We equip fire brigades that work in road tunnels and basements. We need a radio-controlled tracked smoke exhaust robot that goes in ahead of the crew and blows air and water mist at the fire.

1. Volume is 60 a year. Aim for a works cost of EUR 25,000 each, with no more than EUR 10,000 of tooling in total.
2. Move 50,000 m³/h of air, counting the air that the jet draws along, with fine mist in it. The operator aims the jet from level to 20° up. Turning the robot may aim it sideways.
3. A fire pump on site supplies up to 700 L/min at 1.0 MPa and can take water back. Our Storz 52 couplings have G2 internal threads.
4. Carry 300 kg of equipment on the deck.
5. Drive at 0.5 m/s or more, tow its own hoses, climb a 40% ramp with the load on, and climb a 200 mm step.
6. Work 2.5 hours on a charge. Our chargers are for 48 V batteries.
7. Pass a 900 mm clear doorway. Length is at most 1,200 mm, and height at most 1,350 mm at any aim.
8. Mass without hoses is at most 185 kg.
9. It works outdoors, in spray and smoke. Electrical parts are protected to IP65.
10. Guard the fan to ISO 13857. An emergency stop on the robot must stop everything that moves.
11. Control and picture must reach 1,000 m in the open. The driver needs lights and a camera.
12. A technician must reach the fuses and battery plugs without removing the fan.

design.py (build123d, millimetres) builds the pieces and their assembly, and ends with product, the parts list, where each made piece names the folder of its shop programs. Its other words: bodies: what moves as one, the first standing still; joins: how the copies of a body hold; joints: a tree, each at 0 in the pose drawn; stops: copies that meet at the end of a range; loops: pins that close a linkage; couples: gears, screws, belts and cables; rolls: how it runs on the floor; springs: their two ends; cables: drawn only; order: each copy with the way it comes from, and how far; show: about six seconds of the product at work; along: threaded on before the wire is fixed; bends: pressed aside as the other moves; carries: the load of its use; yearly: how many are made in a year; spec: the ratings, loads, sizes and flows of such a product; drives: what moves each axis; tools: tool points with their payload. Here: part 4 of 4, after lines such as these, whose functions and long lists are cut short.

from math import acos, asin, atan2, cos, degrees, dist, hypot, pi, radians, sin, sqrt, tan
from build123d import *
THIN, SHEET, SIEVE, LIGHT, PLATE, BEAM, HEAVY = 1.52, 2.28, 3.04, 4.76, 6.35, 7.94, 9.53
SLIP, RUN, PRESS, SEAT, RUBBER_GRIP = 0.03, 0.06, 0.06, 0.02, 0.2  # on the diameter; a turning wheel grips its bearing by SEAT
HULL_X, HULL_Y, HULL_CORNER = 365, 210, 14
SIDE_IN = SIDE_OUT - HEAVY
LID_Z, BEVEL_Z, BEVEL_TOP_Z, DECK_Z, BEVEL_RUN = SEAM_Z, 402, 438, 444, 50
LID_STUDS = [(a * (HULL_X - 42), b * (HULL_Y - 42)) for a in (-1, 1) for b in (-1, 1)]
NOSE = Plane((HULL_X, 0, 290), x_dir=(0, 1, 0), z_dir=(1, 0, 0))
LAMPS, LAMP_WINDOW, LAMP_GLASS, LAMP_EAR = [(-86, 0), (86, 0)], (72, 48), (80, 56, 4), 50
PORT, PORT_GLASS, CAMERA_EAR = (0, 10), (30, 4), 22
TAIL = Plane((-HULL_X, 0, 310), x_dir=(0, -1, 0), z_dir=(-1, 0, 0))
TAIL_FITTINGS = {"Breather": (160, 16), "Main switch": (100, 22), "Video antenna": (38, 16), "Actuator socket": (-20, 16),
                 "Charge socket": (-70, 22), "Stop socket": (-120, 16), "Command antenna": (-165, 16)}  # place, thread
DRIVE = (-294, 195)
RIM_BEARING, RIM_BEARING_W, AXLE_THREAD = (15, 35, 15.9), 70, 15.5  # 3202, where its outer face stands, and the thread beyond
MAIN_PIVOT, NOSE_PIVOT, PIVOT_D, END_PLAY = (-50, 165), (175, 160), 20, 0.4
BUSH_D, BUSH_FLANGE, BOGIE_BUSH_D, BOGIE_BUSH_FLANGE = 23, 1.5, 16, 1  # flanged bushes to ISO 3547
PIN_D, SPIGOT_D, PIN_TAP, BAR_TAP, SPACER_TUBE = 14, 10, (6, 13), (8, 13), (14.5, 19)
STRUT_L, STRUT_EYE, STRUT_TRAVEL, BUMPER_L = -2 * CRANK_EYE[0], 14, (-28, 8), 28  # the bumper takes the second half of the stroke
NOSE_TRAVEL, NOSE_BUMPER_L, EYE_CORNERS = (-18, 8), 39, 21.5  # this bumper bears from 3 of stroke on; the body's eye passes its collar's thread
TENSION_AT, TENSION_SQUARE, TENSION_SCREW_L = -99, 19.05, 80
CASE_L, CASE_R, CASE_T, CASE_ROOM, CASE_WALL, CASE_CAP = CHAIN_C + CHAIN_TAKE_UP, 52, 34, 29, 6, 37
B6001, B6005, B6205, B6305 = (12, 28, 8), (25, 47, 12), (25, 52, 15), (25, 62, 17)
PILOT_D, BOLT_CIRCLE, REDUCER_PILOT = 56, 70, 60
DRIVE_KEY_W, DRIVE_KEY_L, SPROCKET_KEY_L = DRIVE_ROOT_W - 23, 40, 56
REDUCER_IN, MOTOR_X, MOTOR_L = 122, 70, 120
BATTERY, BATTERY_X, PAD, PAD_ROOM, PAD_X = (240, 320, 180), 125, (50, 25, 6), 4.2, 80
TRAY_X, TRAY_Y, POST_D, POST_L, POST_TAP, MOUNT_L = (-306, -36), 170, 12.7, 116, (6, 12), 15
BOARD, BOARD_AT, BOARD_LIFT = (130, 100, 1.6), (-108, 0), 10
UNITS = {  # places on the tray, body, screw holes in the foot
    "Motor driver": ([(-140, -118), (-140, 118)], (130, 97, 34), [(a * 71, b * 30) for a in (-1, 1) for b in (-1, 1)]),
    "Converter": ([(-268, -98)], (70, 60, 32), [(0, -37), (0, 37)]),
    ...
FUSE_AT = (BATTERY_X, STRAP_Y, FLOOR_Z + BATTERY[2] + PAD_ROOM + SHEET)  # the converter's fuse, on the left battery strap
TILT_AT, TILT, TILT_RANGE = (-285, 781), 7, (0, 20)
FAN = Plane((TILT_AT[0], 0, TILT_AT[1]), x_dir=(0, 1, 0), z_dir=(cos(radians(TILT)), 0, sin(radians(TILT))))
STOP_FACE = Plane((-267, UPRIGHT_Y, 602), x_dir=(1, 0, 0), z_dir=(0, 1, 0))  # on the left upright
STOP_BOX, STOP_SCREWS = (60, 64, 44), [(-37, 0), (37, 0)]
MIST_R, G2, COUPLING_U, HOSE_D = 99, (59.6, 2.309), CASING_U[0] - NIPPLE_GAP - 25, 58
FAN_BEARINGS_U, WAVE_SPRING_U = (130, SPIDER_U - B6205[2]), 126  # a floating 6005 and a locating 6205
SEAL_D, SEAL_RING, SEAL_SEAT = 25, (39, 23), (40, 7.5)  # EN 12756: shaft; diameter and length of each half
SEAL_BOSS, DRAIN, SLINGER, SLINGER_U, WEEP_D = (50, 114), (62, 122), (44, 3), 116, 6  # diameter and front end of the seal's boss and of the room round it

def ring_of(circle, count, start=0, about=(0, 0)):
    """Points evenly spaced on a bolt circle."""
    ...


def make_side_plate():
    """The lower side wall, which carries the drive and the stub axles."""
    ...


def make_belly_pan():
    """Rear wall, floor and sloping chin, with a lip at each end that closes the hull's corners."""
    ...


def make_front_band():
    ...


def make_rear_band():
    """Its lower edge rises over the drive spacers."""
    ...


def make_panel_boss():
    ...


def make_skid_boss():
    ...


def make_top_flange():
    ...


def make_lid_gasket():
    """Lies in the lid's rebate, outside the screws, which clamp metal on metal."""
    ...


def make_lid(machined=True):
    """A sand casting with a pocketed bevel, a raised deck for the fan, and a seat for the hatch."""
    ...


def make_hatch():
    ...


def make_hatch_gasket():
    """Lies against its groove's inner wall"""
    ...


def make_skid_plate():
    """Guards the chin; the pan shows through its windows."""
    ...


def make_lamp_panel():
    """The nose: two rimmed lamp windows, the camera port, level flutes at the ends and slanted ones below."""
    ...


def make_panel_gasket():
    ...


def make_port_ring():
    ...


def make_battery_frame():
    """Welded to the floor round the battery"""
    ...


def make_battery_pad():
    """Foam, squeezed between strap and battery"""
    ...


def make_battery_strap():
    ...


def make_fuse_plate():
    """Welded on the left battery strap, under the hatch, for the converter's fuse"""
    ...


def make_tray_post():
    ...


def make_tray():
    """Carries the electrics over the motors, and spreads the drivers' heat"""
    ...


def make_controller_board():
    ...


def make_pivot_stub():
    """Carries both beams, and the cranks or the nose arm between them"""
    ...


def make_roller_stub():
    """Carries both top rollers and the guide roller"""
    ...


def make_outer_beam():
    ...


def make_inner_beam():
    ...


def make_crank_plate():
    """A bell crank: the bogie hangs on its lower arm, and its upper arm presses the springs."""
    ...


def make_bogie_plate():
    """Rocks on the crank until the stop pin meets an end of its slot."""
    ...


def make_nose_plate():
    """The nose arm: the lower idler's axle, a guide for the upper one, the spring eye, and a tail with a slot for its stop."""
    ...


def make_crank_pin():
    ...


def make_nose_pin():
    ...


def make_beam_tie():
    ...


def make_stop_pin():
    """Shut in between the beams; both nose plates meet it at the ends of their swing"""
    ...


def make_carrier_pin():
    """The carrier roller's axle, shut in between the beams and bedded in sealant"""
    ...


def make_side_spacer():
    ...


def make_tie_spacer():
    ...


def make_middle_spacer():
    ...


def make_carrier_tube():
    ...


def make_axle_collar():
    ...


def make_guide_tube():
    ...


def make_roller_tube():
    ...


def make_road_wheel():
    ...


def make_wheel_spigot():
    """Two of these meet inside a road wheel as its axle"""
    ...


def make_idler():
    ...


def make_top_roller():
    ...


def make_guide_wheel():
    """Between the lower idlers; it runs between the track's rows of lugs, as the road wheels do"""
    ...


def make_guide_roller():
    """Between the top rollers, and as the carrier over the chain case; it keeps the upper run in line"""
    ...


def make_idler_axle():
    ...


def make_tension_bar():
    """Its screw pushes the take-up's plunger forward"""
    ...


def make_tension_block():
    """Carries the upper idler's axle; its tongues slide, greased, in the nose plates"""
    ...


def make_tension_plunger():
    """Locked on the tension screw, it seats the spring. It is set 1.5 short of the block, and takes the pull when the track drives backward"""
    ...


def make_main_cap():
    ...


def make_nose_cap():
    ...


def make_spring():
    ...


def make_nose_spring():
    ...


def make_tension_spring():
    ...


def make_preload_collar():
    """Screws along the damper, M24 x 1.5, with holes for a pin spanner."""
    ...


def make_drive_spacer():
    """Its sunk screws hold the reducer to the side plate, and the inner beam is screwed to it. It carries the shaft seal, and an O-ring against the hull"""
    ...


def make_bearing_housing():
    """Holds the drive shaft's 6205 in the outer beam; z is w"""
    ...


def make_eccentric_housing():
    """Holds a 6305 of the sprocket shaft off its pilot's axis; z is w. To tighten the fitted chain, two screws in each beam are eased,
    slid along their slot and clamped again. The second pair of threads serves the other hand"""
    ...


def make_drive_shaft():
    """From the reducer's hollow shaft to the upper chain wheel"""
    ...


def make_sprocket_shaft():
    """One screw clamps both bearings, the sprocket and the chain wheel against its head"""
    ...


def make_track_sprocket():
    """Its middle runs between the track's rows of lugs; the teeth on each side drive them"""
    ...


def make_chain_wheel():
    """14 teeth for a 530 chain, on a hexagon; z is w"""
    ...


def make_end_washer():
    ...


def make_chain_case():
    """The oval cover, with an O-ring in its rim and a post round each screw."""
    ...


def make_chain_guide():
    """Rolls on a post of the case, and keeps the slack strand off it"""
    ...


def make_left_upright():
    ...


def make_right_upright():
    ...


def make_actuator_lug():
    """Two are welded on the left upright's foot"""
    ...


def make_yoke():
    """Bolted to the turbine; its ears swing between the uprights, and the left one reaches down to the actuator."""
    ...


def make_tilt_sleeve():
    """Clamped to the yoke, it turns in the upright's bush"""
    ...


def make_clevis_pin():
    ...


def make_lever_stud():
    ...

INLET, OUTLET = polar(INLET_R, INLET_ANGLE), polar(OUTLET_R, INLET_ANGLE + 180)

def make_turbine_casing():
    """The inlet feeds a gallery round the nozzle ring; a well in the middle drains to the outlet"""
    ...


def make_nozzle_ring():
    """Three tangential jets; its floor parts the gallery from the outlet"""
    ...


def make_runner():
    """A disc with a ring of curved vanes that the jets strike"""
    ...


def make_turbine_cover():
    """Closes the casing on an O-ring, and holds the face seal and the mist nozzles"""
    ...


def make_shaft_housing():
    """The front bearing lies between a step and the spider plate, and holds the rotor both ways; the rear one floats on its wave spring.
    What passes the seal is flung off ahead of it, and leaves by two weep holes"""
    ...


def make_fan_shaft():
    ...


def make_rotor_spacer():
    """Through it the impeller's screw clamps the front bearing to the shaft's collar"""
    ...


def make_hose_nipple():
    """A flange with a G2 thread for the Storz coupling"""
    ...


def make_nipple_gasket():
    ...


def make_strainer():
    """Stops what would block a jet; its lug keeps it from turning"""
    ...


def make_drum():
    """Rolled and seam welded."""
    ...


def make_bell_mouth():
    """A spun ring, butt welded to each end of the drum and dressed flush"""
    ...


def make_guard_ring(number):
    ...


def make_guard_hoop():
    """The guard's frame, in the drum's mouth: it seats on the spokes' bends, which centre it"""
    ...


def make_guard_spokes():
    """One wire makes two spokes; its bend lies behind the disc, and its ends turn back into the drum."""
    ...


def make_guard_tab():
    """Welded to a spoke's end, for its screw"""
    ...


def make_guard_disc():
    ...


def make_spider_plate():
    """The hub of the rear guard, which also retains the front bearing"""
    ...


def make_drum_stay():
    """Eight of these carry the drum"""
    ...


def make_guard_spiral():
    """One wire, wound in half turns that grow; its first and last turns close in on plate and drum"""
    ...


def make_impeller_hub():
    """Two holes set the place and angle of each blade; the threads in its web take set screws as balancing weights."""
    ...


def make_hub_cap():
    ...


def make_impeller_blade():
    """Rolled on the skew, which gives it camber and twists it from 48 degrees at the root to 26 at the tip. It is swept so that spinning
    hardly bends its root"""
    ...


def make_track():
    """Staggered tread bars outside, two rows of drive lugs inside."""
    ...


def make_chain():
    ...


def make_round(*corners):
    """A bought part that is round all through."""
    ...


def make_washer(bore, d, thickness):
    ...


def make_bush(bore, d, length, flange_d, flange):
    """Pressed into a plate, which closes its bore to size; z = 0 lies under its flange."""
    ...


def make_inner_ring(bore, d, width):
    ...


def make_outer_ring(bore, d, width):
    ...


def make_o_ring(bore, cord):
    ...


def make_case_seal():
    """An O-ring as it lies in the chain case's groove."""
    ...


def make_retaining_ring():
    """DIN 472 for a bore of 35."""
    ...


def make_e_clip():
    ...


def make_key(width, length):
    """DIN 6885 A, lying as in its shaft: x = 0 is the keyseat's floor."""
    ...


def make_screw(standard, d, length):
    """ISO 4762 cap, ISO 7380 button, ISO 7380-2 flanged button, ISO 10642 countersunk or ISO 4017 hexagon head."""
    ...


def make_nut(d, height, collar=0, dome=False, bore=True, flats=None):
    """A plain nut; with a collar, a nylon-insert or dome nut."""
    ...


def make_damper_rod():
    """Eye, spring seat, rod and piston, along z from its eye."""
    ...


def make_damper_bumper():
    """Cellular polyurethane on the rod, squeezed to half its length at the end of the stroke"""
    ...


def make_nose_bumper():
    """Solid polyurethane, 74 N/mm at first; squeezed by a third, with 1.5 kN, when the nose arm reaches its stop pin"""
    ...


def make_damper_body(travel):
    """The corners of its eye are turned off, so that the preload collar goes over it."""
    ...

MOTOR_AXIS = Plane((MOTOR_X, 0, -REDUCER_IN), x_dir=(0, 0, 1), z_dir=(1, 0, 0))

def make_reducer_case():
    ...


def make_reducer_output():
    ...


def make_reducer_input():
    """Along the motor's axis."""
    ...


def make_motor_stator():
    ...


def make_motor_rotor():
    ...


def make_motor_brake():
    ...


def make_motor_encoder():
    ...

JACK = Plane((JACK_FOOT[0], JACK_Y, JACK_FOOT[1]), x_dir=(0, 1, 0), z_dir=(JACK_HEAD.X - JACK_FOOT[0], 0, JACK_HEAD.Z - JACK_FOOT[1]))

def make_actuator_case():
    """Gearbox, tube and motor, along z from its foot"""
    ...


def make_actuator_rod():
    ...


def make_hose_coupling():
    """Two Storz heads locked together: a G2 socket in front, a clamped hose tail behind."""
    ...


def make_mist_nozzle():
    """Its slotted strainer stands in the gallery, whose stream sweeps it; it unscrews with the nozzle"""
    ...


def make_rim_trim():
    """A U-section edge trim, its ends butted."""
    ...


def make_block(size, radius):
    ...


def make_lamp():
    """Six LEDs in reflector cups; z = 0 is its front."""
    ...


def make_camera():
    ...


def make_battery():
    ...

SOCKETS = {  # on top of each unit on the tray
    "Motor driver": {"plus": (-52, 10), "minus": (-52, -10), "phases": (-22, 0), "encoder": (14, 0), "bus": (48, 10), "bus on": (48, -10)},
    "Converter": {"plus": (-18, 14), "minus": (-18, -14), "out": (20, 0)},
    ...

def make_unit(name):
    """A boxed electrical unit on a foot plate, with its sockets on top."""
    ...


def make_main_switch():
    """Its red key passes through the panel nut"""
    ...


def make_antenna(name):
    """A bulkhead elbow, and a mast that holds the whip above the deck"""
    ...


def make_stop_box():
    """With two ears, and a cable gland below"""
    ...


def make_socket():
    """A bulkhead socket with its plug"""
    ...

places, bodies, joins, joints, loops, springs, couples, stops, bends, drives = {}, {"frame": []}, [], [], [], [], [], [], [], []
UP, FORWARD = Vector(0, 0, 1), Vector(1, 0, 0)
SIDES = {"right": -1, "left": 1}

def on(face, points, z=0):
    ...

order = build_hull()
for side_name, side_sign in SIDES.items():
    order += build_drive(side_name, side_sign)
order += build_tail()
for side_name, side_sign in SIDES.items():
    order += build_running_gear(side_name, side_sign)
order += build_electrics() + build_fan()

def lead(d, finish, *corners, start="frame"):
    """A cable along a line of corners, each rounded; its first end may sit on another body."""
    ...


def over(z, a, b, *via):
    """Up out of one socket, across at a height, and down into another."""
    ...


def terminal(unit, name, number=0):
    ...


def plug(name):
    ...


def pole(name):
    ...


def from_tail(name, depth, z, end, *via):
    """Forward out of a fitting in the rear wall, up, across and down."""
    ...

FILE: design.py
def wiring():
    plus, minus, signal, coax = "#c81e1e rubber", "black rubber", "#6b6f73 rubber", "#3a3a3a rubber"
    studs = [(28 - HULL_X, s * 11 - TAIL_FITTINGS["Main switch"][0], TAIL.origin.Z + 26) for s in (1, -1)]
    fuse = lambda way: (FUSE_AT[0] + way * SOCKETS["Fuse holder"]["out"][1], FUSE_AT[1], FUSE_AT[2] + PLATE + UNITS["Fuse holder"][1][2] + 8)
    leads = [lead(7, plus, *over(362, pole("plus"), terminal("Fuse holder", "in"))),
             lead(7, plus, *over(364, terminal("Fuse holder", "out"), studs[0], (-290, 111), (-298, -62))),
             lead(7, plus, *over(362, studs[1], terminal("Contactor", "in"), (-280, -95))),
             lead(7, minus, *over(348, pole("minus"), terminal("Bus bar", "battery"), (-120, 60))),
             lead(7, plus, *over(405, terminal("Contactor", "in"), fuse(-1), (-282, 130), (60, 130))),
             lead(4, plus, fuse(1), (*fuse(1)[:2], 405), *over(346, (-235, -55, 405), terminal("Converter", "plus"))),
             lead(7, minus, *over(385, terminal("Bus bar", "converter"), terminal("Converter", "minus"))),
             lead(6, minus, *over(326, terminal("Converter", "out"), plug("supply"))),
             lead(5, minus, *from_tail("Stop socket", 18, 352, plug("stop"))),
             lead(6, minus, *from_tail("Charge socket", 24, 396, terminal("Charge guard", "in"))),
             lead(6, minus, *over(348, terminal("Charge guard", "out"), pole("charge"))),
             lead(4, signal, *over(362, terminal("Contactor", "coil"), plug("contactor"))),
             lead(4, signal, *over(318, plug("bus"), terminal("Motor driver", "bus"))),
             lead(4, signal, *over(356, terminal("Motor driver", "bus on"), terminal("Motor driver", "bus on", 1), (-30, -128), (-30, 108))),
             lead(3, signal, *over(304, plug("receiver"), terminal("Command receiver", "signal"))),
             lead(3, signal, *over(306, plug("video"), terminal("Video transmitter", "supply"))),
             lead(3, coax, *from_tail("Command antenna", 16, 336, terminal("Command receiver", "aerial"), (-300, 50))),
             lead(3, coax, *from_tail("Video antenna", 16, 334, terminal("Video transmitter", "aerial"), (-300, -38), (-300, 41)))]
    gap, bay = (TRAY_Y + SIDE_IN) / 2, BATTERY_X + BATTERY[0] / 2 + 45
    for number, (side, s) in enumerate(SIDES.items()):
        driver = lambda name: terminal("Motor driver", name, number)
        motor = lambda along, out: (DRIVE[0] + MOTOR_X + along, s * (SIDE_IN - REDUCER_IN + out), DRIVE[1])
        lamp = (NOSE.origin.X - 46, LAMPS[number][0], NOSE.origin.Z)
        leads += [lead(5.5, plus, *over(380, terminal("Contactor", "out"), driver("plus"))),
                  lead(5.5, minus, *over(340 - 14 * number, terminal("Bus bar", side), driver("minus"))),
                  lead(9, "#e07818 rubber", motor(30, 54), *over(338, (motor(30, 0)[0], s * gap, DRIVE[1]), driver("phases"))),
                  lead(4, signal, motor(MOTOR_L + 12, 44), motor(MOTOR_L + 12, 62), *over(346, (-145, s * gap, DRIVE[1]), plug(f"{side} brake"))),
                  lead(5, "#2e8b3a rubber", motor(MOTOR_L + 50, 38), motor(MOTOR_L + 50, 50), *over(326, (-126, s * gap, DRIVE[1]), driver("encoder"))),
                  lead(5, minus, lamp, *over(332, (bay, *lamp[1:]), plug(f"{side} lamp"), (250, s * 72), (0, s * 72)))]
    camera = (NOSE.origin.X - 32, PORT[0], NOSE.origin.Z + PORT[1])
    leads.append(lead(4, signal, camera, *over(340, (bay, *camera[1:]), terminal("Video transmitter", "camera"), (0, 8))))
    outlet, tail = JACK.from_local_coords((0, 56, 36)), (-HULL_X - 36, -TAIL_FITTINGS["Actuator socket"][0], TAIL.origin.Z)
    bend = (tail[0] - 24, *tail[1:])
    leads += [lead(6, minus, outlet, outlet + JACK.y_dir * 30, (bend[0] + 74, bend[1], 480), (*bend[:2], 470), bend, tail, start="actuator case"),
              lead(6, minus, *from_tail("Actuator socket", 18, 356, plug("tilt"), (-200, -15)))]
    gland, tail = STOP_FACE.from_local_coords((0, STOP_BOX[1] / 2 + 16, STOP_BOX[2] / 2)), (tail[0], -TAIL_FITTINGS["Stop socket"][0], tail[2])
    bend = (bend[0], *tail[1:])
    leads.append(lead(5, minus, gland, gland - UP * 50, (-340, gland.Y, 470), (*bend[:2], 430), bend, tail))
    return leads


def hose(port, *way):
    """From a coupling's tail back to the pump; each station is a point and the slope there."""
    tail = FAN.from_local_coords((*port, COUPLING_U - 124))
    return {"d": HOSE_D, "finish": "#ecebe6 rubber", "through": [["fan", list(tail), list(-FAN.z_dir)], *[["frame", list(p), list(Vector(d).normalized())] for p, d in way]]}


# Rails
#   58 V, 15 A    charge socket, blocking diode and fuse, battery: the socket's pins are dead without the charger
#   48 V, 60 A    battery, fuse, main switch, contactor, both servo drivers (20 A each, 40 A peak); back through the bus bar
#   24 V, 10 A    converter, fed ahead of the contactor through its own 10 A fuse, by a lead as heavy as the main ones up to that fuse: controller board, lamps 1.5 A, video transmitter and camera 0.3 A
#   24 V safe     through the stop button: contactor coil 0.25 A, two brakes 0.45 A each, tilt actuator 1.3 A
#   5 V, 3.3 V    made on the board: receiver, CAN transceiver, microcontroller, the actuator's potentiometer
# Track motors: phases (orange) and encoder (green) to their servo drivers, which hang on the board's CAN bus
# Brakes, contactor coil and lamps: low-side switches on the board; tilt actuator: its H-bridge, through a socket in the rear wall, so that lid and fan lift off as one
# The stop button on the left upright drops the contactor, closes the brakes and stops the tilt; the fan runs until the water is shut off
cables = wiring() + [
    hose(INLET, ((-620, -24, 718), (-0.75, 0, -0.66)), ((-1040, -24, 376), (-0.8, 0, -0.6)), ((-1590, -24, 92), (-0.95, 0, -0.3)), ((-1950, -24, HOSE_D / 2), (-1, 0, 0))),
    hose(OUTLET, ((-700, 290, 580), (-0.42, 0.72, -0.55)), ((-1000, 520, 345), (-0.8, 0.36, -0.48)), ((-1380, 600, 110), (-0.9, 0.14, -0.41)),
         ((-1750, 650, HOSE_D / 2), (-0.98, 0.2, 0)), ((-1950, 690, HOSE_D / 2), (-0.98, 0.2, 0)))]


# ---------------------------------------------------------------- the pieces

STEEL, STRONG_STEEL, ALLOY, STAINLESS = "mild steel S235", "structural steel S355", "alloy steel 42CrMo4", "stainless steel 304"
ALU, SHEET_ALU, AXLE_STAINLESS, ACETAL = "aluminium 6061-T6", "aluminium 5052-H32", "stainless steel 420", "acetal (POM)"
RED, BLADE_RED, WHITE, DARK = "#dc2f3e paint", "#d8452f paint", "#e6ebf0 paint", "#26282b paint"
BLACK_ANODISED, RED_ANODISED, CLEAR_ANODISED, ZINC, BLACKENED = "black anodised", "red anodised", "aluminium", "zinc steel", "blackened steel"
RUBBER, RED_RUBBER, PLASTIC, ZINC_FLAKE = "black rubber", "#c02a36 rubber", "black plastic", "black zinc flake"
REDUCER = "right-angle planetary reducer 40:1, size 80, 110 N m, hollow shaft 25"
MOTOR = "brushless servo motor 48 V 750 W 2.39 N m 3000 rpm, with brake 24 V 4 N m and encoder"
ACTUATOR = "self-locking linear actuator 24 V 30 W 1000 N, stroke 50, with potentiometer and end switches, IP66"
DAMPER = "oil damper, 148 between eyes, stroke 36, threaded body, with bump stop"
NOSE_DAMPER = "oil damper, 148 between eyes, stroke 26, threaded body, with solid bump stop of 80 Shore A"
FACE_SEAL = "mechanical face seal EN 12756, 25 mm, 16 bar, carbon on silicon carbide, EPDM bellows"
STOP = "latching emergency stop button in a surface box, IP67, 10 A"


def thread(male, d, pitch, start, end, at=Plane.XY):
    return {"male": male, "d": d, "pitch": pitch, "from": list(at.offset(start).origin), "to": list(at.offset(end).origin)}


REDUCER_THREADS = ([thread(False, 6, 1, 0, -18, Plane((*p, 0))) for p in ring_of(BOLT_CIRCLE, 4, 45)]
                   + [thread(False, 5, 0.8, 0, -14, Plane(spot)) for spot in on(MOTOR_AXIS, ring_of(90, 4, 45))])


def made(folder, material, finish, **more):
    return {"folder": folder, "material": material, "finish": finish, **more}


def bought(name, **more):
    return {"bought": name, **more}


# Screws out in the wet are stainless A2-70, or class 10.9 in zinc flake. A bought unit of many materials is listed under one of them
pieces = {
    "Side plate": made("side_plate", STEEL, DARK),
    "Belly pan": made("belly_pan", STRONG_STEEL, DARK),
    "Front band": made("front_band", STEEL, RED),
    "Rear band": made("rear_band", STEEL, RED),
    "Top flange": made("top_flange", STEEL, RED, threads=[thread(False, 10, 1.5, 0, HEAVY, Plane((*p, 0))) for p in LID_STUDS]),
    "Battery frame": made("battery_frame", STEEL, DARK),
    "Tray post": made("tray_post", STEEL, DARK),
    "Panel boss": made("panel_boss", STEEL, RED),
    "Skid boss": made("skid_boss", STEEL, DARK),
    "Skid plate": made("skid_plate", SHEET_ALU, DARK),
    "Lamp panel": made("lamp_panel", ALU, RED),
    "Panel gasket": made("panel_gasket", "silicone", RED_RUBBER),
    "Port ring": made("port_ring", ALU, RED),
    "Lid": made("lid", "aluminium A356", RED),
    "Lid gasket": made("lid_gasket", "silicone", RED_RUBBER),
    "Hatch": made("hatch", SHEET_ALU, RED),
    "Hatch gasket": made("hatch_gasket", "silicone", RED_RUBBER),
    "Battery pad": made("battery_pad", "foam", RUBBER),
    "Battery strap": made("battery_strap", STEEL, ZINC),
    "Fuse plate": made("fuse_plate", STEEL, ZINC),
    "Tray": made("tray", SHEET_ALU, "aluminium"),
    "Controller board": made("controller_board", "FR4", "green"),
    "Pivot stub": made("pivot_stub", AXLE_STAINLESS, AXLE_STAINLESS),
    "Roller stub": made("roller_stub", ALLOY, BLACKENED),
    "Inner beam": made("inner_beam", ALU, WHITE),
    "Outer beam": made("outer_beam", ALU, WHITE),
    "Crank plate": made("crank_plate", "wear steel 450 HB", WHITE),  # takes the blows on its stop
    "Bogie plate": made("bogie_plate", STRONG_STEEL, WHITE),
    "Nose plate": made("nose_plate", STRONG_STEEL, WHITE),
    "Crank pin": made("crank_pin", STAINLESS, STAINLESS),
    "Nose pin": made("nose_pin", AXLE_STAINLESS, AXLE_STAINLESS),
    "Beam tie": made("beam_tie", AXLE_STAINLESS, AXLE_STAINLESS),
    "Stop pin": made("stop_pin", AXLE_STAINLESS, AXLE_STAINLESS),
    "Carrier pin": made("carrier_pin", STAINLESS, STAINLESS),
    "Side spacer": made("side_spacer", ALU, RED_ANODISED),
    "Tie spacer": made("tie_spacer", ALU, RED_ANODISED),
    "Middle spacer": made("middle_spacer", ALU, RED_ANODISED),
    "Carrier tube": made("carrier_tube", ALU, BLACK_ANODISED),
    "Axle collar": made("axle_collar", ALU, BLACK_ANODISED),
    "Guide tube": made("guide_tube", ALU, BLACK_ANODISED),
    "Roller tube": made("roller_tube", ALU, BLACK_ANODISED),
    "Road wheel": made("road_wheel", ALU, BLACK_ANODISED),
    "Wheel spigot": made("wheel_spigot", STAINLESS, STAINLESS),
    "Idler": made("idler", ALU, BLACK_ANODISED),
    "Top roller": made("top_roller", ALU, BLACK_ANODISED),
    "Guide wheel": made("guide_wheel", ALU, BLACK_ANODISED),
    "Guide roller": made("guide_roller", ALU, BLACK_ANODISED),
    "Idler axle": made("idler_axle", ALLOY, BLACKENED),
    "Tension bar": made("tension_bar", STEEL, ZINC),
    "Tension block": made("tension_block", ALU, BLACK_ANODISED),
    "Tension plunger": made("tension_plunger", STAINLESS, STAINLESS),
    "Tension spring": made("tension_spring", "spring steel", ZINC_FLAKE),
    "Main cap": made("main_cap", ALU, BLACK_ANODISED),
    "Nose cap": made("nose_cap", ALU, WHITE),
    "Suspension spring": made("suspension_spring", "spring steel", "chrome"),
    "Nose spring": made("nose_spring", "spring steel", "chrome"),
    "Preload collar": made("preload_collar", ALU, CLEAR_ANODISED, threads=[thread(False, 24, 1.5, 0, 8)]),
    "Drive spacer": made("drive_spacer", ALU, RED_ANODISED),
    "Bearing housing": made("bearing_housing", ALU, BLACK_ANODISED),
    "Eccentric housing": made("eccentric_housing", ALU, BLACK_ANODISED),
    "Drive shaft": made("drive_shaft", ALLOY, BLACKENED),
    "Sprocket shaft": made("sprocket_shaft", ALLOY, BLACKENED),
    "Track sprocket": made("track_sprocket", ALU, BLACK_ANODISED),
    "Chain wheel": made("chain_wheel", "steel C45", BLACKENED),
    "End washer": made("end_washer", STAINLESS, STAINLESS),
    "Chain case": made("chain_case", ALU, WHITE),
    "Chain guide": made("chain_guide", ACETAL, "white plastic"),
    "Left upright": made("left_upright", STRONG_STEEL, RED),
    "Right upright": made("right_upright", STRONG_STEEL, RED),
    "Actuator lug": made("actuator_lug", STRONG_STEEL, RED),
    "Yoke": made("yoke", STRONG_STEEL, RED),
    "Tilt sleeve": made("tilt_sleeve", STAINLESS, STAINLESS),
    "Clevis pin": made("clevis_pin", STAINLESS, STAINLESS),
    "Lever stud": made("lever_stud", ALLOY, ZINC),
    "Turbine casing": made("turbine_casing", ALU, CLEAR_ANODISED),
    "Nozzle ring": made("nozzle_ring", ACETAL, "white plastic"),
    "Runner": made("runner", ALU, CLEAR_ANODISED),
    "Turbine cover": made("turbine_cover", ALU, CLEAR_ANODISED),
    "Shaft housing": made("shaft_housing", ALU, CLEAR_ANODISED),
    "Fan shaft": made("fan_shaft", STAINLESS, STAINLESS),
    "Rotor spacer": made("rotor_spacer", STAINLESS, STAINLESS),
    "Hose nipple": made("hose_nipple", ALU, CLEAR_ANODISED, threads=[thread(True, *G2, 25.5, 42)]),
    "Nipple gasket": made("nipple_gasket", "rubber EPDM", RUBBER),
    "Strainer": made("strainer", STAINLESS, STAINLESS),
    "Drum": made("drum", STAINLESS, STAINLESS),
    "Bell mouth": made("bell_mouth", STAINLESS, STAINLESS),
    "Guard ring 1": made("guard_ring_1", STAINLESS, STAINLESS),
    "Guard ring 2": made("guard_ring_2", STAINLESS, STAINLESS),
    "Guard ring 3": made("guard_ring_3", STAINLESS, STAINLESS),
    "Guard ring 4": made("guard_ring_4", STAINLESS, STAINLESS),
    "Guard ring 5": made("guard_ring_5", STAINLESS, STAINLESS),
    "Guard ring 6": made("guard_ring_6", STAINLESS, STAINLESS),
    "Guard ring 7": made("guard_ring_7", STAINLESS, STAINLESS),
    "Guard ring 8": made("guard_ring_8", STAINLESS, STAINLESS),
    "Guard ring 9": made("guard_ring_9", STAINLESS, STAINLESS),
    "Guard ring 10": made("guard_ring_10", STAINLESS, STAINLESS),
    "Guard ring 11": made("guard_ring_11", STAINLESS, STAINLESS),
    "Guard ring 12": made("guard_ring_12", STAINLESS, STAINLESS),
    "Guard hoop": made("guard_hoop", STAINLESS, STAINLESS),
    "Guard spokes": made("guard_spokes", STAINLESS, STAINLESS),
    "Guard tab": made("guard_tab", STAINLESS, STAINLESS),
    "Guard disc": made("guard_disc", STAINLESS, STAINLESS),
    "Spider plate": made("spider_plate", STAINLESS, STAINLESS),
    "Drum stay": made("drum_stay", STAINLESS, STAINLESS),
    "Guard spiral": made("guard_spiral", STAINLESS, STAINLESS),
    "Impeller hub": made("impeller_hub", ALU, BLADE_RED),
    "Impeller blade": made("impeller_blade", SHEET_ALU, BLADE_RED),
    "Hub cap": made("hub_cap", STAINLESS, STAINLESS),
    "Skid screw, thread lock": bought("ISO7380 M5x16", finish=STAINLESS),
    "Unit screw, nylon patch": bought("ISO4762 M4x8", finish=STAINLESS),
    "Port screw, thread lock": bought("ISO7380 M3x16", finish=STAINLESS),
    "Panel screw, thread lock": bought("ISO7380 M4x20", finish=STAINLESS),
    "Motor screw, thread lock": bought("ISO4762 M5x20", finish=BLACKENED),
    "Housing screw, thread lock": bought("ISO7380 M6x16", finish=STAINLESS),
    "Stop screw": bought("ISO4762 M8x20", finish=STAINLESS),
    "Pin screw, thread lock": bought("flanged button head screw ISO 7380-2 M6 x 12, class 10.9", finish=ZINC_FLAKE, material=ALLOY, grams=4.5, threads=[thread(True, 6, 1, 0, -12)]),
    "Clamp screw, nylon patch": bought("flanged button head screw ISO 7380-2 M6 x 16, class 10.9", finish=ZINC_FLAKE, material=ALLOY, grams=5.2, threads=[thread(True, 6, 1, 0, -16)]),
    "Cap screw, thread lock": bought("ISO4762 M8x16", finish=ZINC_FLAKE),
    "Drive screw, thread lock": bought("ISO4762 M6x65", finish=ZINC_FLAKE),
    "Beam screw, thread lock": bought("ISO4762 M6x20", finish=ZINC_FLAKE),
    "Tension screw": bought("ISO4017 M8x80", finish=STAINLESS),
    "Wheel bolt": bought("ISO4762 M8x65", finish=ZINC_FLAKE),
    "End screw, thread lock": bought("ISO7380 M8x20", finish=STAINLESS),
    "Case screw, thread lock": bought("ISO7380 M6x45", finish=STAINLESS),
    "Strap screw, thread lock": bought("ISO4762 M6x8", finish=STAINLESS),
    "Tray screw, thread lock": bought("ISO4762 M6x10", finish=STAINLESS),
    "Board screw, thread lock": bought("ISO4762 M3x6", finish=STAINLESS),
    "Lid screw, thread lock": bought("ISO4762 M6x40", finish=STAINLESS),
    "Hatch screw, nylon patch": bought("ISO10642 M4x14", finish=STAINLESS),
    "Flange screw, thread lock": bought("ISO4762 M8x30", finish=STAINLESS),
    "Rotor screw, thread lock": bought("ISO4762 M8x16", finish=STAINLESS),
    "Ring screw, thread lock": bought("ISO10642 M5x16", finish=STAINLESS),
    "Nipple screw, thread lock": bought("ISO4762 M6x20", finish=STAINLESS),
    "Cover screw, thread lock": bought("ISO4762 M8x40", finish=STAINLESS),
    "Spider screw, thread lock": bought("ISO4762 M6x16", finish=STAINLESS),
    "Drum screw, thread lock": bought("ISO7380 M6x12", finish=STAINLESS),
    "Guard screw, thread lock": bought("ISO7380 M5x8", finish=STAINLESS),
    "Foot bolt, thread lock": bought("ISO4017 M10x25", finish=STAINLESS),
    "Tilt bolt": bought("ISO4017 M12x35", finish=STAINLESS),
    "Lid stud, thread lock": bought("ROD M10x75", finish=STAINLESS),
    "Stub nut": bought("ISO7040 M16"),
    "Lock nut M8": bought("ISO7040 M8", finish=STAINLESS),
    "Lock nut M12": bought("ISO7040 M12", finish=STAINLESS),
    "Axle nut, thread lock": bought("ISO4032 M12", finish=STAINLESS),
    "Tension nut": bought("ISO4035 M8", finish=STAINLESS),
    "Dome nut, thread lock": bought("DIN1587 M10", finish="chrome"),
    "Panel nut M16": bought("panel nut M16 x 1.5", finish="nickel", material="brass C360", grams=5, threads=[thread(False, 16, 1.5, 0, 4)]),
    "Panel nut M22": bought("panel nut M22 x 1.5", finish="nickel", material="brass C360", grams=10, threads=[thread(False, 22, 1.5, 0, 4)]),
    "Washer M10": bought("ISO7089 M10", finish=STAINLESS),
    "Washer M12": bought("ISO7089 M12", finish=STAINLESS),
    "Washer M16": bought("ISO7089 M16"),
    "Sealing washer M6": bought("bonded sealing washer M6, 6.7 x 10 x 1", finish=STAINLESS, material=STAINLESS, grams=0.3),  # steel with a rubber lip
    "Sealing washer M10": bought("bonded sealing washer M10, 10.7 x 18 x 1.5", finish=STAINLESS, material=STAINLESS, grams=1.6),  # steel with a rubber lip
    "Drive key": bought("parallel key DIN 6885 A 8 x 7 x 40", finish="steel", material="steel C45", grams=17),
    "Sprocket key": bought("parallel key DIN 6885 A 8 x 7 x 56", finish="steel", material="steel C45", grams=24),
    "Fan key": bought("parallel key DIN 6885 A 6 x 6 x 20, stainless", finish=STAINLESS, material=STAINLESS, grams=5),
    "Retaining ring": bought("internal circlip DIN 472 35 x 1.5", finish=BLACKENED, material="spring steel", grams=3, flexible=True),
    "E-clip": bought("DIN6799 8"),
    "Pivot bush": bought("self-lubricating flanged polymer bush 20 x 23 x 7, 80 MPa", finish="#3a3c3f plastic", material="PA6-GF30", grams=1.7),
    "Bogie bush": bought("self-lubricating flanged polymer bush 14 x 16 x 6, 80 MPa", finish="#3a3c3f plastic", material="PA6-GF30", grams=0.7),
    "Inner ring 6001": bought("ball bearing 6001-2RS, 12 x 28 x 8", finish="steel", material="bearing steel 100Cr6", grams=6),
    "Outer ring 6001": bought("ball bearing 6001-2RS, 12 x 28 x 8", finish=BLACKENED, material="bearing steel 100Cr6", grams=16),
    "Inner ring 6005": bought("ball bearing 6005-2RS, 25 x 47 x 12", finish="steel", material="bearing steel 100Cr6", grams=26),
    "Outer ring 6005": bought("ball bearing 6005-2RS, 25 x 47 x 12", finish=BLACKENED, material="bearing steel 100Cr6", grams=54),
    "Inner ring 6205": bought("ball bearing 6205-2RS, 25 x 52 x 15", finish="steel", material="bearing steel 100Cr6", grams=42),
    "Outer ring 6205": bought("ball bearing 6205-2RS, 25 x 52 x 15", finish=BLACKENED, material="bearing steel 100Cr6", grams=86),
    "Inner ring 6305": bought("ball bearing 6305-2RS, 25 x 62 x 17, C0 11.6 kN", finish="steel", material="bearing steel 100Cr6", grams=70),
    "Outer ring 6305": bought("ball bearing 6305-2RS, 25 x 62 x 17, C0 11.6 kN", finish=BLACKENED, material="bearing steel 100Cr6", grams=160),
    "Inner ring 3202": bought("double-row ball bearing 3202-2RS, 15 x 35 x 15.9", finish="steel", material="bearing steel 100Cr6", grams=22),
    "Outer ring 3202": bought("double-row ball bearing 3202-2RS, 15 x 35 x 15.9", finish=BLACKENED, material="bearing steel 100Cr6", grams=44),
    "Spacer O-ring": bought("ORING 80x2"),
    "Stub O-ring": bought("ORING 17x1.5"),
    "Case O-ring": bought("O-ring 216 x 2, silicone, 50 Shore A", finish=RUBBER, material="silicone", grams=2.5),
    "Cover O-ring": bought("ORING 212x2"),
    "Shaft seal": bought("double-lip shaft seal 30 x 42 x 7, NBR", finish=RUBBER, material="rubber NBR", grams=10),  # rubber on a steel ring
    "Sealing cap": bought("sealing end cap VK 37 x 5, NBR", finish=RUBBER, material="rubber NBR", grams=8),  # rubber on a steel cup
    "Track": bought("rubber track 150 x 60 x 38, steel corded, flame retardant", finish=RUBBER, material="rubber CR", grams=8200),
    "Chain": bought("heavy roller chain 530, 15.875 mm pitch, 38 links, 38 kN", finish=BLACKENED, material=ALLOY, grams=720),
    "Damper rod": bought(DAMPER, finish="#c8281e paint", material=ALU, grams=75),
    "Damper bumper": bought(DAMPER, finish=RUBBER, material="rubber PU", grams=4),
    "Damper body": bought(DAMPER, finish="chrome", material=STEEL, grams=150, threads=[thread(True, 24, 1.5, 96, STRUT_L - 17)]),
    "Nose damper rod": bought(NOSE_DAMPER, finish="#c8281e paint", material=ALU, grams=75),
    "Nose damper bumper": bought(NOSE_DAMPER, finish=RUBBER, material="rubber PU", grams=10),
    "Nose damper body": bought(NOSE_DAMPER, finish="chrome", material=STEEL, grams=160, threads=[thread(True, 24, 1.5, 96, STRUT_L - 17)]),
    "Reducer case": bought(REDUCER, finish="aluminium", material=ALU, grams=4150, threads=REDUCER_THREADS),
    "Reducer output": bought(REDUCER, finish="steel", material=ALLOY, grams=480),
    "Reducer input": bought(REDUCER, finish="steel", material=ALLOY, grams=250),
    "Motor stator": bought(MOTOR, finish=DARK, material=ALU, grams=1900),
    "Motor rotor": bought(MOTOR, finish="steel", material=ALLOY, grams=850),
    "Motor brake": bought(MOTOR, finish=ZINC, material=STEEL, grams=650),
    "Motor encoder": bought(MOTOR, finish=PLASTIC, material="PA6-GF30", grams=100),
    "Actuator case": bought(ACTUATOR, finish=DARK, material=ALU, grams=900),
    "Actuator rod": bought(ACTUATOR, finish=STAINLESS, material=STAINLESS, grams=200),
    "Wave spring": bought("wave spring washer for a 6005 bearing, 150 N at 4 mm, 6.5 free", finish="steel", material="spring steel", grams=6),
    "Face seal seat": bought(FACE_SEAL, finish=RUBBER, material="rubber EPDM", grams=14),  # silicon carbide in a rubber cup
    "Face seal ring": bought(FACE_SEAL, finish=RUBBER, material="rubber EPDM", grams=35),  # a carbon face on a sprung rubber bellows
    "Slinger": bought("water slinger 25 x 44 x 3, EPDM", finish=RUBBER, material="rubber EPDM", grams=4),
    "Hose coupling": bought("Storz 52 coupling pair, 1.6 MPa: G2 socket to 52 mm hose tail with clamp", finish="aluminium", material=ALU, grams=750, threads=[thread(False, *G2, 0, 17)]),
    "Mist nozzle": bought("mist nozzle M10 x 1 with 0.6 mm slotted strainer and shut-off cap, orifice 1.8, 6 L/min", finish=STAINLESS, material=STAINLESS, grams=24, threads=[thread(True, 10, 1, 0, -8)]),
    "Rim trim": bought("edge trim EPDM 12 x 13, 2 m", finish=RUBBER, material="rubber EPDM", grams=330),
    "Lamp": bought("LED lamp module 24 V 18 W", finish="chrome", material=ALU, grams=260),
    "Lamp glass": bought("toughened glass window 80 x 56 x 4", finish="clear", material="glass", grams=45),
    "Camera": bought("board camera 12 V 1 W with lens", finish=PLASTIC, material="ABS", grams=40),
    "Port glass": bought("toughened glass window 30 x 4", finish="clear", material="glass", grams=7),
    "Battery": bought("LiFePO4 battery 48 V 40 Ah with protection board and thermistor", finish="#2a4f9a plastic", material="ABS", grams=19000),
    "Rubber mount": bought("rubber mount 20 x 15, M6 stud and M6 socket", finish=RUBBER, material=STEEL, grams=18, threads=[thread(True, 6, 1, 0, -10), thread(False, 6, 1, MOUNT_L, MOUNT_L - 7)]),  # rubber between two threaded steel ends
    "Board spacer": bought("spacer M3 x 10, stud and socket", finish="brass", material="brass C360", grams=2, threads=[thread(True, 3, 0.5, 0, -5), thread(False, 3, 0.5, BOARD_LIFT, 3)]),
    "Motor driver": bought("servo driver 48 V 25 A, 60 A peak, CAN", finish=BLACK_ANODISED, material=ALU, grams=600),
    "Converter": bought("DC-DC converter 48 V to 24 V 10 A", finish="aluminium", material=ALU, grams=300),
    "Contactor": bought("DC contactor 100 A with precharge, coil 24 V 6 W", finish=PLASTIC, material="PBT-GF30", grams=320),
    "Fuse holder": bought("covered fuse holder with fuse 60 A 80 V", finish=PLASTIC, material="PBT-GF30", grams=110),
    "Converter fuse": bought("covered fuse holder with fuse 10 A 80 V", finish=PLASTIC, material="PBT-GF30", grams=110),
    "Charge guard": bought("ideal diode module 80 V 30 A with fuse 15 A", finish=BLACK_ANODISED, material=ALU, grams=70),
    "Bus bar": bought("covered bus bar 100 A, 4 studs", finish=PLASTIC, material="PBT-GF30", grams=120),
    "Command receiver": bought("radio receiver 433 MHz 5 V with antenna socket, 1000 m", finish="aluminium", material=ALU, grams=50),
    "Video transmitter": bought("video transmitter 24 V 5 W with antenna socket and 12 V camera supply", finish="aluminium", material=ALU, grams=70),
    "Stop box": bought(STOP, finish="#e8c21a plastic", material="PC", grams=130),
    "Stop button": bought(STOP, finish="#d01818 plastic", material="PC", grams=40),
    "Stop socket": bought("bulkhead socket M16 with its plug, 2 pole 10 A, IP67", finish="nickel", material="brass C360", grams=45, threads=[thread(True, 16, 1.5, 0, -12)]),
    "Main switch": bought("battery isolator switch 48 V 100 A, IP67", finish="#d01818 plastic", material="PA6-GF30", grams=150, threads=[thread(True, 22, 1.5, -SHEET, 12)]),

    "Charge socket": bought("charge socket 2 pole 20 A with cap, IP67", finish="nickel", material="brass C360", grams=60, threads=[thread(True, 22, 1.5, 0, -14)]),
    "Command antenna": bought("half-wave whip antenna 433 MHz on a mast with a bulkhead elbow", finish=PLASTIC, material="TPU", grams=130, threads=[thread(True, 16, 1.5, 0, -16)]),
    "Video antenna": bought("half-wave whip antenna 1.4 GHz on a mast with a bulkhead elbow", finish=PLASTIC, material="TPU", grams=100, threads=[thread(True, 16, 1.5, 0, -16)]),
    "Breather": bought("membrane breather vent M16, IP68", finish=PLASTIC, material="PA6", grams=5, threads=[thread(True, 16, 1.5, 0, -9)]),
    "Actuator socket": bought("bulkhead socket M16 with its plug, 5 pole 6 A, IP67", finish="nickel", material="brass C360", grams=45, threads=[thread(True, 16, 1.5, 0, -12)]),
}


def copies(piece, shape):
    return [place * shape for place in places[piece]]


if __name__ == "__main__":
    assembly = Compound(children=[
        *copies("Side plate", make_side_plate()),  # Side plate
        *copies("Belly pan", make_belly_pan()),  # Belly pan
        *copies("Front band", make_front_band()),  # Front band
        *copies("Rear band", make_rear_band()),  # Rear band
        *copies("Top flange", make_top_flange()),  # Top flange
        *copies("Battery frame", make_battery_frame()),  # Battery frame
        *copies("Tray post", make_tray_post()),  # Tray post
        *copies("Panel boss", make_panel_boss()),  # Panel boss
        *copies("Skid boss", make_skid_boss()),  # Skid boss
        *copies("Skid plate", make_skid_plate()),  # Skid plate
        *copies("Lamp panel", make_lamp_panel()),  # Lamp panel
        *copies("Panel gasket", make_panel_gasket()),  # Panel gasket
        *copies("Port ring", make_port_ring()),  # Port ring
        *copies("Lid", make_lid()),  # Lid
        *copies("Lid gasket", make_lid_gasket()),  # Lid gasket
        *copies("Hatch", make_hatch()),  # Hatch
        *copies("Hatch gasket", make_hatch_gasket()),  # Hatch gasket
        *copies("Battery pad", make_battery_pad()),  # Battery pad
        *copies("Battery strap", make_battery_strap()),  # Battery strap
        *copies("Fuse plate", make_fuse_plate()),  # Fuse plate
        *copies("Tray", make_tray()),  # Tray
        *copies("Controller board", make_controller_board()),  # Controller board
        *copies("Pivot stub", make_pivot_stub()),  # Pivot stub
        *copies("Roller stub", make_roller_stub()),  # Roller stub
        *copies("Inner beam", make_inner_beam()),  # Inner beam
        *copies("Outer beam", make_outer_beam()),  # Outer beam
        *copies("Crank plate", make_crank_plate()),  # Crank plate
        *copies("Bogie plate", make_bogie_plate()),  # Bogie plate
        *copies("Nose plate", make_nose_plate()),  # Nose plate
        *copies("Crank pin", make_crank_pin()),  # Crank pin
        *copies("Nose pin", make_nose_pin()),  # Nose pin
        *copies("Beam tie", make_beam_tie()),  # Beam tie
        *copies("Stop pin", make_stop_pin()),  # Stop pin
        *copies("Carrier pin", make_carrier_pin()),  # Carrier pin
        *copies("Side spacer", make_side_spacer()),  # Side spacer
        *copies("Tie spacer", make_tie_spacer()),  # Tie spacer
        *copies("Middle spacer", make_middle_spacer()),  # Middle spacer
        *copies("Carrier tube", make_carrier_tube()),  # Carrier tube
        *copies("Axle collar", make_axle_collar()),  # Axle collar
        *copies("Guide tube", make_guide_tube()),  # Guide tube
        *copies("Roller tube", make_roller_tube()),  # Roller tube
        *copies("Road wheel", make_road_wheel()),  # Road wheel
        *copies("Wheel spigot", make_wheel_spigot()),  # Wheel spigot
        *copies("Idler", make_idler()),  # Idler
        *copies("Top roller", make_top_roller()),  # Top roller
        *copies("Guide wheel", make_guide_wheel()),  # Guide wheel
        *copies("Guide roller", make_guide_roller()),  # Guide roller
        *copies("Idler axle", make_idler_axle()),  # Idler axle
        *copies("Tension bar", make_tension_bar()),  # Tension bar
        *copies("Tension block", make_tension_block()),  # Tension block
        *copies("Tension plunger", make_tension_plunger()),  # Tension plunger
        *copies("Tension spring", make_tension_spring()),  # Tension spring
        *copies("Main cap", make_main_cap()),  # Main cap
        *copies("Nose cap", make_nose_cap()),  # Nose cap
        *copies("Suspension spring", make_spring()),  # Suspension spring
        *copies("Nose spring", make_nose_spring()),  # Nose spring
        *copies("Preload collar", make_preload_collar()),  # Preload collar
        *copies("Drive spacer", make_drive_spacer()),  # Drive spacer
        *copies("Bearing housing", make_bearing_housing()),  # Bearing housing
        *copies("Eccentric housing", make_eccentric_housing()),  # Eccentric housing
        *copies("Drive shaft", make_drive_shaft()),  # Drive shaft
        *copies("Sprocket shaft", make_sprocket_shaft()),  # Sprocket shaft
        *copies("Track sprocket", make_track_sprocket()),  # Track sprocket
        *copies("Chain wheel", make_chain_wheel()),  # Chain wheel
        *copies("End washer", make_end_washer()),  # End washer
        *copies("Chain case", make_chain_case()),  # Chain case
        *copies("Chain guide", make_chain_guide()),  # Chain guide
        *copies("Left upright", make_left_upright()),  # Left upright
        *copies("Right upright", make_right_upright()),  # Right upright
        *copies("Actuator lug", make_actuator_lug()),  # Actuator lug
        *copies("Yoke", make_yoke()),  # Yoke
        *copies("Tilt sleeve", make_tilt_sleeve()),  # Tilt sleeve
        *copies("Clevis pin", make_clevis_pin()),  # Clevis pin
        *copies("Lever stud", make_lever_stud()),  # Lever stud
        *copies("Turbine casing", make_turbine_casing()),  # Turbine casing
        *copies("Nozzle ring", make_nozzle_ring()),  # Nozzle ring
        *copies("Runner", make_runner()),  # Runner
        *copies("Turbine cover", make_turbine_cover()),  # Turbine cover
        *copies("Shaft housing", make_shaft_housing()),  # Shaft housing
        *copies("Fan shaft", make_fan_shaft()),  # Fan shaft
        *copies("Rotor spacer", make_rotor_spacer()),  # Rotor spacer
        *copies("Hose nipple", make_hose_nipple()),  # Hose nipple
        *copies("Nipple gasket", make_nipple_gasket()),  # Nipple gasket
        *copies("Strainer", make_strainer()),  # Strainer
        *copies("Drum", make_drum()),  # Drum
        *copies("Bell mouth", make_bell_mouth()),  # Bell mouth
        *copies("Guard ring 1", make_guard_ring(1)),  # Guard ring 1
        *copies("Guard ring 2", make_guard_ring(2)),  # Guard ring 2
        *copies("Guard ring 3", make_guard_ring(3)),  # Guard ring 3
        *copies("Guard ring 4", make_guard_ring(4)),  # Guard ring 4
        *copies("Guard ring 5", make_guard_ring(5)),  # Guard ring 5
        *copies("Guard ring 6", make_guard_ring(6)),  # Guard ring 6
        *copies("Guard ring 7", make_guard_ring(7)),  # Guard ring 7
        *copies("Guard ring 8", make_guard_ring(8)),  # Guard ring 8
        *copies("Guard ring 9", make_guard_ring(9)),  # Guard ring 9
        *copies("Guard ring 10", make_guard_ring(10)),  # Guard ring 10
        *copies("Guard ring 11", make_guard_ring(11)),  # Guard ring 11
        *copies("Guard ring 12", make_guard_ring(12)),  # Guard ring 12
        *copies("Guard hoop", make_guard_hoop()),  # Guard hoop
        *copies("Guard spokes", make_guard_spokes()),  # Guard spokes
        *copies("Guard tab", make_guard_tab()),  # Guard tab
        *copies("Guard disc", make_guard_disc()),  # Guard disc
        *copies("Spider plate", make_spider_plate()),  # Spider plate
        *copies("Drum stay", make_drum_stay()),  # Drum stay
        *copies("Guard spiral", make_guard_spiral()),  # Guard spiral
        *copies("Impeller hub", make_impeller_hub()),  # Impeller hub
        *copies("Impeller blade", make_impeller_blade()),  # Impeller blade
        *copies("Hub cap", make_hub_cap()),  # Hub cap
        *copies("Skid screw, thread lock", make_screw("ISO7380", 5, 16)),  # Skid screw, thread lock
        *copies("Unit screw, nylon patch", make_screw("ISO4762", 4, 8)),  # Unit screw, nylon patch
        *copies("Port screw, thread lock", make_screw("ISO7380", 3, 16)),  # Port screw, thread lock
        *copies("Panel screw, thread lock", make_screw("ISO7380", 4, 20)),  # Panel screw, thread lock
        *copies("Motor screw, thread lock", make_screw("ISO4762", 5, 20)),  # Motor screw, thread lock
        *copies("Housing screw, thread lock", make_screw("ISO7380", 6, 16)),  # Housing screw, thread lock
        *copies("Stop screw", make_screw("ISO4762", 8, 20)),  # Stop screw
        *copies("Pin screw, thread lock", make_screw("ISO7380-2", 6, 12)),  # Pin screw, thread lock
        *copies("Clamp screw, nylon patch", make_screw("ISO7380-2", 6, 16)),  # Clamp screw, nylon patch
        *copies("Cap screw, thread lock", make_screw("ISO4762", 8, 16)),  # Cap screw, thread lock
        *copies("Drive screw, thread lock", make_screw("ISO4762", 6, 65)),  # Drive screw, thread lock
        *copies("Beam screw, thread lock", make_screw("ISO4762", 6, 20)),  # Beam screw, thread lock
        *copies("Tension screw", make_screw("ISO4017", 8, TENSION_SCREW_L)),  # Tension screw
        *copies("Wheel bolt", make_screw("ISO4762", 8, 65)),  # Wheel bolt
        *copies("End screw, thread lock", make_screw("ISO7380", 8, 20)),  # End screw, thread lock
        *copies("Case screw, thread lock", make_screw("ISO7380", 6, 45)),  # Case screw, thread lock
        *copies("Strap screw, thread lock", make_screw("ISO4762", 6, 8)),  # Strap screw, thread lock
        *copies("Tray screw, thread lock", make_screw("ISO4762", 6, 10)),  # Tray screw, thread lock
        *copies("Board screw, thread lock", make_screw("ISO4762", 3, 6)),  # Board screw, thread lock
        *copies("Lid screw, thread lock", make_screw("ISO4762", 6, 40)),  # Lid screw, thread lock
        *copies("Hatch screw, nylon patch", make_screw("ISO10642", 4, 14)),  # Hatch screw, nylon patch
        *copies("Flange screw, thread lock", make_screw("ISO4762", 8, 30)),  # Flange screw, thread lock
        *copies("Rotor screw, thread lock", make_screw("ISO4762", 8, 16)),  # Rotor screw, thread lock
        *copies("Ring screw, thread lock", make_screw("ISO10642", 5, 16)),  # Ring screw, thread lock
        *copies("Nipple screw, thread lock", make_screw("ISO4762", 6, 20)),  # Nipple screw, thread lock
        *copies("Cover screw, thread lock", make_screw("ISO4762", 8, 40)),  # Cover screw, thread lock
        *copies("Spider screw, thread lock", make_screw("ISO4762", 6, 16)),  # Spider screw, thread lock
        *copies("Drum screw, thread lock", make_screw("ISO7380", 6, 12)),  # Drum screw, thread lock
        *copies("Guard screw, thread lock", make_screw("ISO7380", 5, 8)),  # Guard screw, thread lock
        *copies("Foot bolt, thread lock", make_screw("ISO4017", 10, 25)),  # Foot bolt, thread lock
        *copies("Tilt bolt", make_screw("ISO4017", 12, 35)),  # Tilt bolt
        *copies("Lid stud, thread lock", make_round((0, -75), (10, -75, 0.5), (10, 0), (0, 0))),  # Lid stud, thread lock
        *copies("Stub nut", make_nut(16, 14.8, 4.8)),  # Stub nut
        *copies("Lock nut M8", make_nut(8, 6.8, 2.4)),  # Lock nut M8
        *copies("Lock nut M12", make_nut(12, 10.8, 3.6)),  # Lock nut M12
        *copies("Axle nut, thread lock", make_nut(12, 10.8)),  # Axle nut, thread lock
        *copies("Tension nut", make_nut(8, 4)),  # Tension nut
        *copies("Dome nut, thread lock", make_nut(10, 8, 4.4, dome=True)),  # Dome nut, thread lock
        *copies("Panel nut M16", make_nut(16, 4, flats=20)),  # Panel nut M16
        *copies("Panel nut M22", make_nut(22, 4)),  # Panel nut M22
        *copies("Washer M10", make_washer(10.5, 20, 2)),  # Washer M10
        *copies("Washer M12", make_washer(13, 24, 2.5)),  # Washer M12
        *copies("Washer M16", make_washer(17, 30, 3)),  # Washer M16
        *copies("Sealing washer M6", make_washer(6.7, 10, 1)),  # Sealing washer M6
        *copies("Sealing washer M10", make_washer(10.7, 18, 1.5)),  # Sealing washer M10
        *copies("Drive key", make_key(8, DRIVE_KEY_L)),  # Drive key
        *copies("Sprocket key", make_key(8, SPROCKET_KEY_L)),  # Sprocket key
        *copies("Fan key", make_key(6, 20)),  # Fan key
        *copies("Retaining ring", make_retaining_ring()),  # Retaining ring
        *copies("E-clip", make_e_clip()),  # E-clip
        *copies("Pivot bush", make_bush(PIVOT_D, BUSH_D, 7, 30, BUSH_FLANGE)),  # Pivot bush
        *copies("Bogie bush", make_bush(PIN_D, BOGIE_BUSH_D, 6, 22, BOGIE_BUSH_FLANGE)),  # Bogie bush
        *copies("Inner ring 6001", make_inner_ring(*B6001)),  # Inner ring 6001
        *copies("Outer ring 6001", make_outer_ring(*B6001)),  # Outer ring 6001
        *copies("Inner ring 6005", make_inner_ring(*B6005)),  # Inner ring 6005
        *copies("Outer ring 6005", make_outer_ring(*B6005)),  # Outer ring 6005
        *copies("Inner ring 6205", make_inner_ring(*B6205)),  # Inner ring 6205
        *copies("Outer ring 6205", make_outer_ring(*B6205)),  # Outer ring 6205
        *copies("Inner ring 6305", make_inner_ring(*B6305)),  # Inner ring 6305
        *copies("Outer ring 6305", make_outer_ring(*B6305)),  # Outer ring 6305
        *copies("Inner ring 3202", make_inner_ring(*RIM_BEARING)),  # Inner ring 3202
        *copies("Outer ring 3202", make_outer_ring(*RIM_BEARING)),  # Outer ring 3202
        *copies("Spacer O-ring", make_o_ring(80, 2)),  # Spacer O-ring
        *copies("Stub O-ring", make_o_ring(17, 1.5)),  # Stub O-ring
        *copies("Case O-ring", make_case_seal()),  # Case O-ring
        *copies("Cover O-ring", make_o_ring(212, 2)),  # Cover O-ring
        *copies("Shaft seal", make_round((29.7, 0), (42 + RUBBER_GRIP, 0), (42 + RUBBER_GRIP, 7), (39, 7), (39, 2), (33, 2), (32, 5), (29.7, 5))),  # Shaft seal
        *copies("Sealing cap", make_round((34, 0), (CASE_CAP + RUBBER_GRIP, 0), (CASE_CAP + RUBBER_GRIP, 5, 0.5), (26, 5), (25, 4.3), (14, 4.3), (13, 5), (0, 5), (0, 3), (34, 3))),  # Sealing cap
        *copies("Track", make_track()),  # Track
        *copies("Chain", make_chain()),  # Chain
        *copies("Damper rod", make_damper_rod()),  # Damper rod
        *copies("Damper bumper", make_damper_bumper()),  # Damper bumper
        *copies("Damper body", make_damper_body(STRUT_TRAVEL)),  # Damper body
        *copies("Nose damper rod", make_damper_rod()),  # Nose damper rod
        *copies("Nose damper bumper", make_nose_bumper()),  # Nose damper bumper
        *copies("Nose damper body", make_damper_body(NOSE_TRAVEL)),  # Nose damper body
        *copies("Reducer case", make_reducer_case()),  # Reducer case
        *copies("Reducer output", make_reducer_output()),  # Reducer output
        *copies("Reducer input", make_reducer_input()),  # Reducer input
        *copies("Motor stator", make_motor_stator()),  # Motor stator
        *copies("Motor rotor", make_motor_rotor()),  # Motor rotor
        *copies("Motor brake", make_motor_brake()),  # Motor brake
        *copies("Motor encoder", make_motor_encoder()),  # Motor encoder
        *copies("Actuator case", make_actuator_case()),  # Actuator case
        *copies("Actuator rod", make_actuator_rod()),  # Actuator rod
        *copies("Wave spring", make_washer(41, 46.5, FAN_BEARINGS_U[0] - WAVE_SPRING_U)),  # Wave spring
        *copies("Face seal seat", make_washer(SEAL_D + 3, SEAL_SEAT[0] + RUBBER_GRIP, SEAL_SEAT[1])),  # Face seal seat
        *copies("Face seal ring", make_washer(SEAL_D - 0.6, *SEAL_RING)),  # Face seal ring
        *copies("Slinger", make_washer(SEAL_D - 0.4, *SLINGER)),  # Slinger
        *copies("Hose coupling", make_hose_coupling()),  # Hose coupling
        *copies("Mist nozzle", make_mist_nozzle()),  # Mist nozzle
        *copies("Rim trim", make_rim_trim()),  # Rim trim
        *copies("Lamp", make_lamp()),  # Lamp
        *copies("Lamp glass", make_block(LAMP_GLASS, 3)),  # Lamp glass
        *copies("Camera", make_camera()),  # Camera
        *copies("Port glass", make_round((0, 0), (PORT_GLASS[0], 0), PORT_GLASS, (0, PORT_GLASS[1]))),  # Port glass
        *copies("Battery", make_battery()),  # Battery
        *copies("Rubber mount", make_round((0, -10), (6, -10), (6, 0), (20, 0), (20, MOUNT_L), (6, MOUNT_L), (6, MOUNT_L - 7), (0, MOUNT_L - 7))),  # Rubber mount
        *copies("Board spacer", make_round((0, -5), (3, -5), (3, 0), (5.5, 0), (5.5, BOARD_LIFT), (3, BOARD_LIFT), (3, 3), (0, 3))),  # Board spacer
        *copies("Motor driver", make_unit("Motor driver")),  # Motor driver
        *copies("Converter", make_unit("Converter")),  # Converter
        *copies("Contactor", make_unit("Contactor")),  # Contactor
        *copies("Fuse holder", make_unit("Fuse holder")),  # Fuse holder
        *copies("Converter fuse", make_unit("Fuse holder")),  # Converter fuse
        *copies("Charge guard", make_unit("Charge guard")),  # Charge guard
        *copies("Bus bar", make_unit("Bus bar")),  # Bus bar
        *copies("Command receiver", make_unit("Command receiver")),  # Command receiver
        *copies("Video transmitter", make_unit("Video transmitter")),  # Video transmitter
        *copies("Stop box", make_stop_box()),  # Stop box
        *copies("Stop button", make_round((0, 0), (30, 0), (30, 8), (20, 8), (20, 16), (40, 18), (40, 30, 4), (0, 30))),  # Stop button
        *copies("Stop socket", make_socket()),  # Stop socket
        *copies("Main switch", make_main_switch()),  # Main switch
        *copies("Charge socket", make_round((0, -24), (22, -24), (22, 0), (30, 0), (30, 4), (27, 4), (27, 20, 2), (0, 20))),  # Charge socket
        *copies("Command antenna", make_antenna("Command antenna")),  # Command antenna
        *copies("Video antenna", make_antenna("Video antenna")),  # Video antenna
        *copies("Breather", make_round((6, -9), (16, -9), (16, 0), (22, 0), (22, 9, 2), (0, 9), (0, 5), (6, 5))),  # Breather
        *copies("Actuator socket", make_socket()),  # Actuator socket
    ])

product = {
    "name": "Tracked firefighting smoke exhaust robot",
    "yearly": 60,
    "pieces": pieces, "bodies": bodies, "joins": joins, "joints": joints, "stops": stops, "loops": loops, "couples": couples,
    "springs": springs, "bends": bends, "drives": drives, "cables": cables, "order": order,
    "rolls": {"along": [1, 0, 0], "wheels": [["right track", "Track sprocket-1"], ["left track", "Track sprocket-2"]]},
    "tools": [{"on": "Hatch-1", "at": [215, 0, BEVEL_TOP_Z + PLATE], "payload_kg": 300}],  # the clear deck ahead of the drum
    "carries": [{"on": ["Hatch-1"], "newtons": 2940}],
    "show": [{"light": True, "seconds": 0.5}, {"move": {"roll": 500}, "seconds": 2},
             {"move": {"fan tilt": TILT_RANGE[0] - TILT, "fan rotor": 360}, "seconds": 1},
             {"move": {"fan tilt": TILT_RANGE[1] - TILT, "fan rotor": 2160}, "seconds": 2.5}],
    "spec": {"size": [1100, 780, 1150], "grams": 185000, "volts": 48, "watts": 450, "run_hours": 2.5, "ip": 65, "rpm": 2200, "use": "vehicle, outdoor, wet",
             "mates": [["Hose nipple-1", "G2"], ["Hose nipple-2", "G2"]], "loads": [{"in": "Turbine casing-1", "bar": 10}],
             "flows": [{"of": "water", "bar": 10, "bore": 5, "in": list(FAN.from_local_coords((*INLET, COUPLING_U - 115))),
                        "out": list(FAN.from_local_coords((*OUTLET, COUPLING_U - 115)))}]},
}
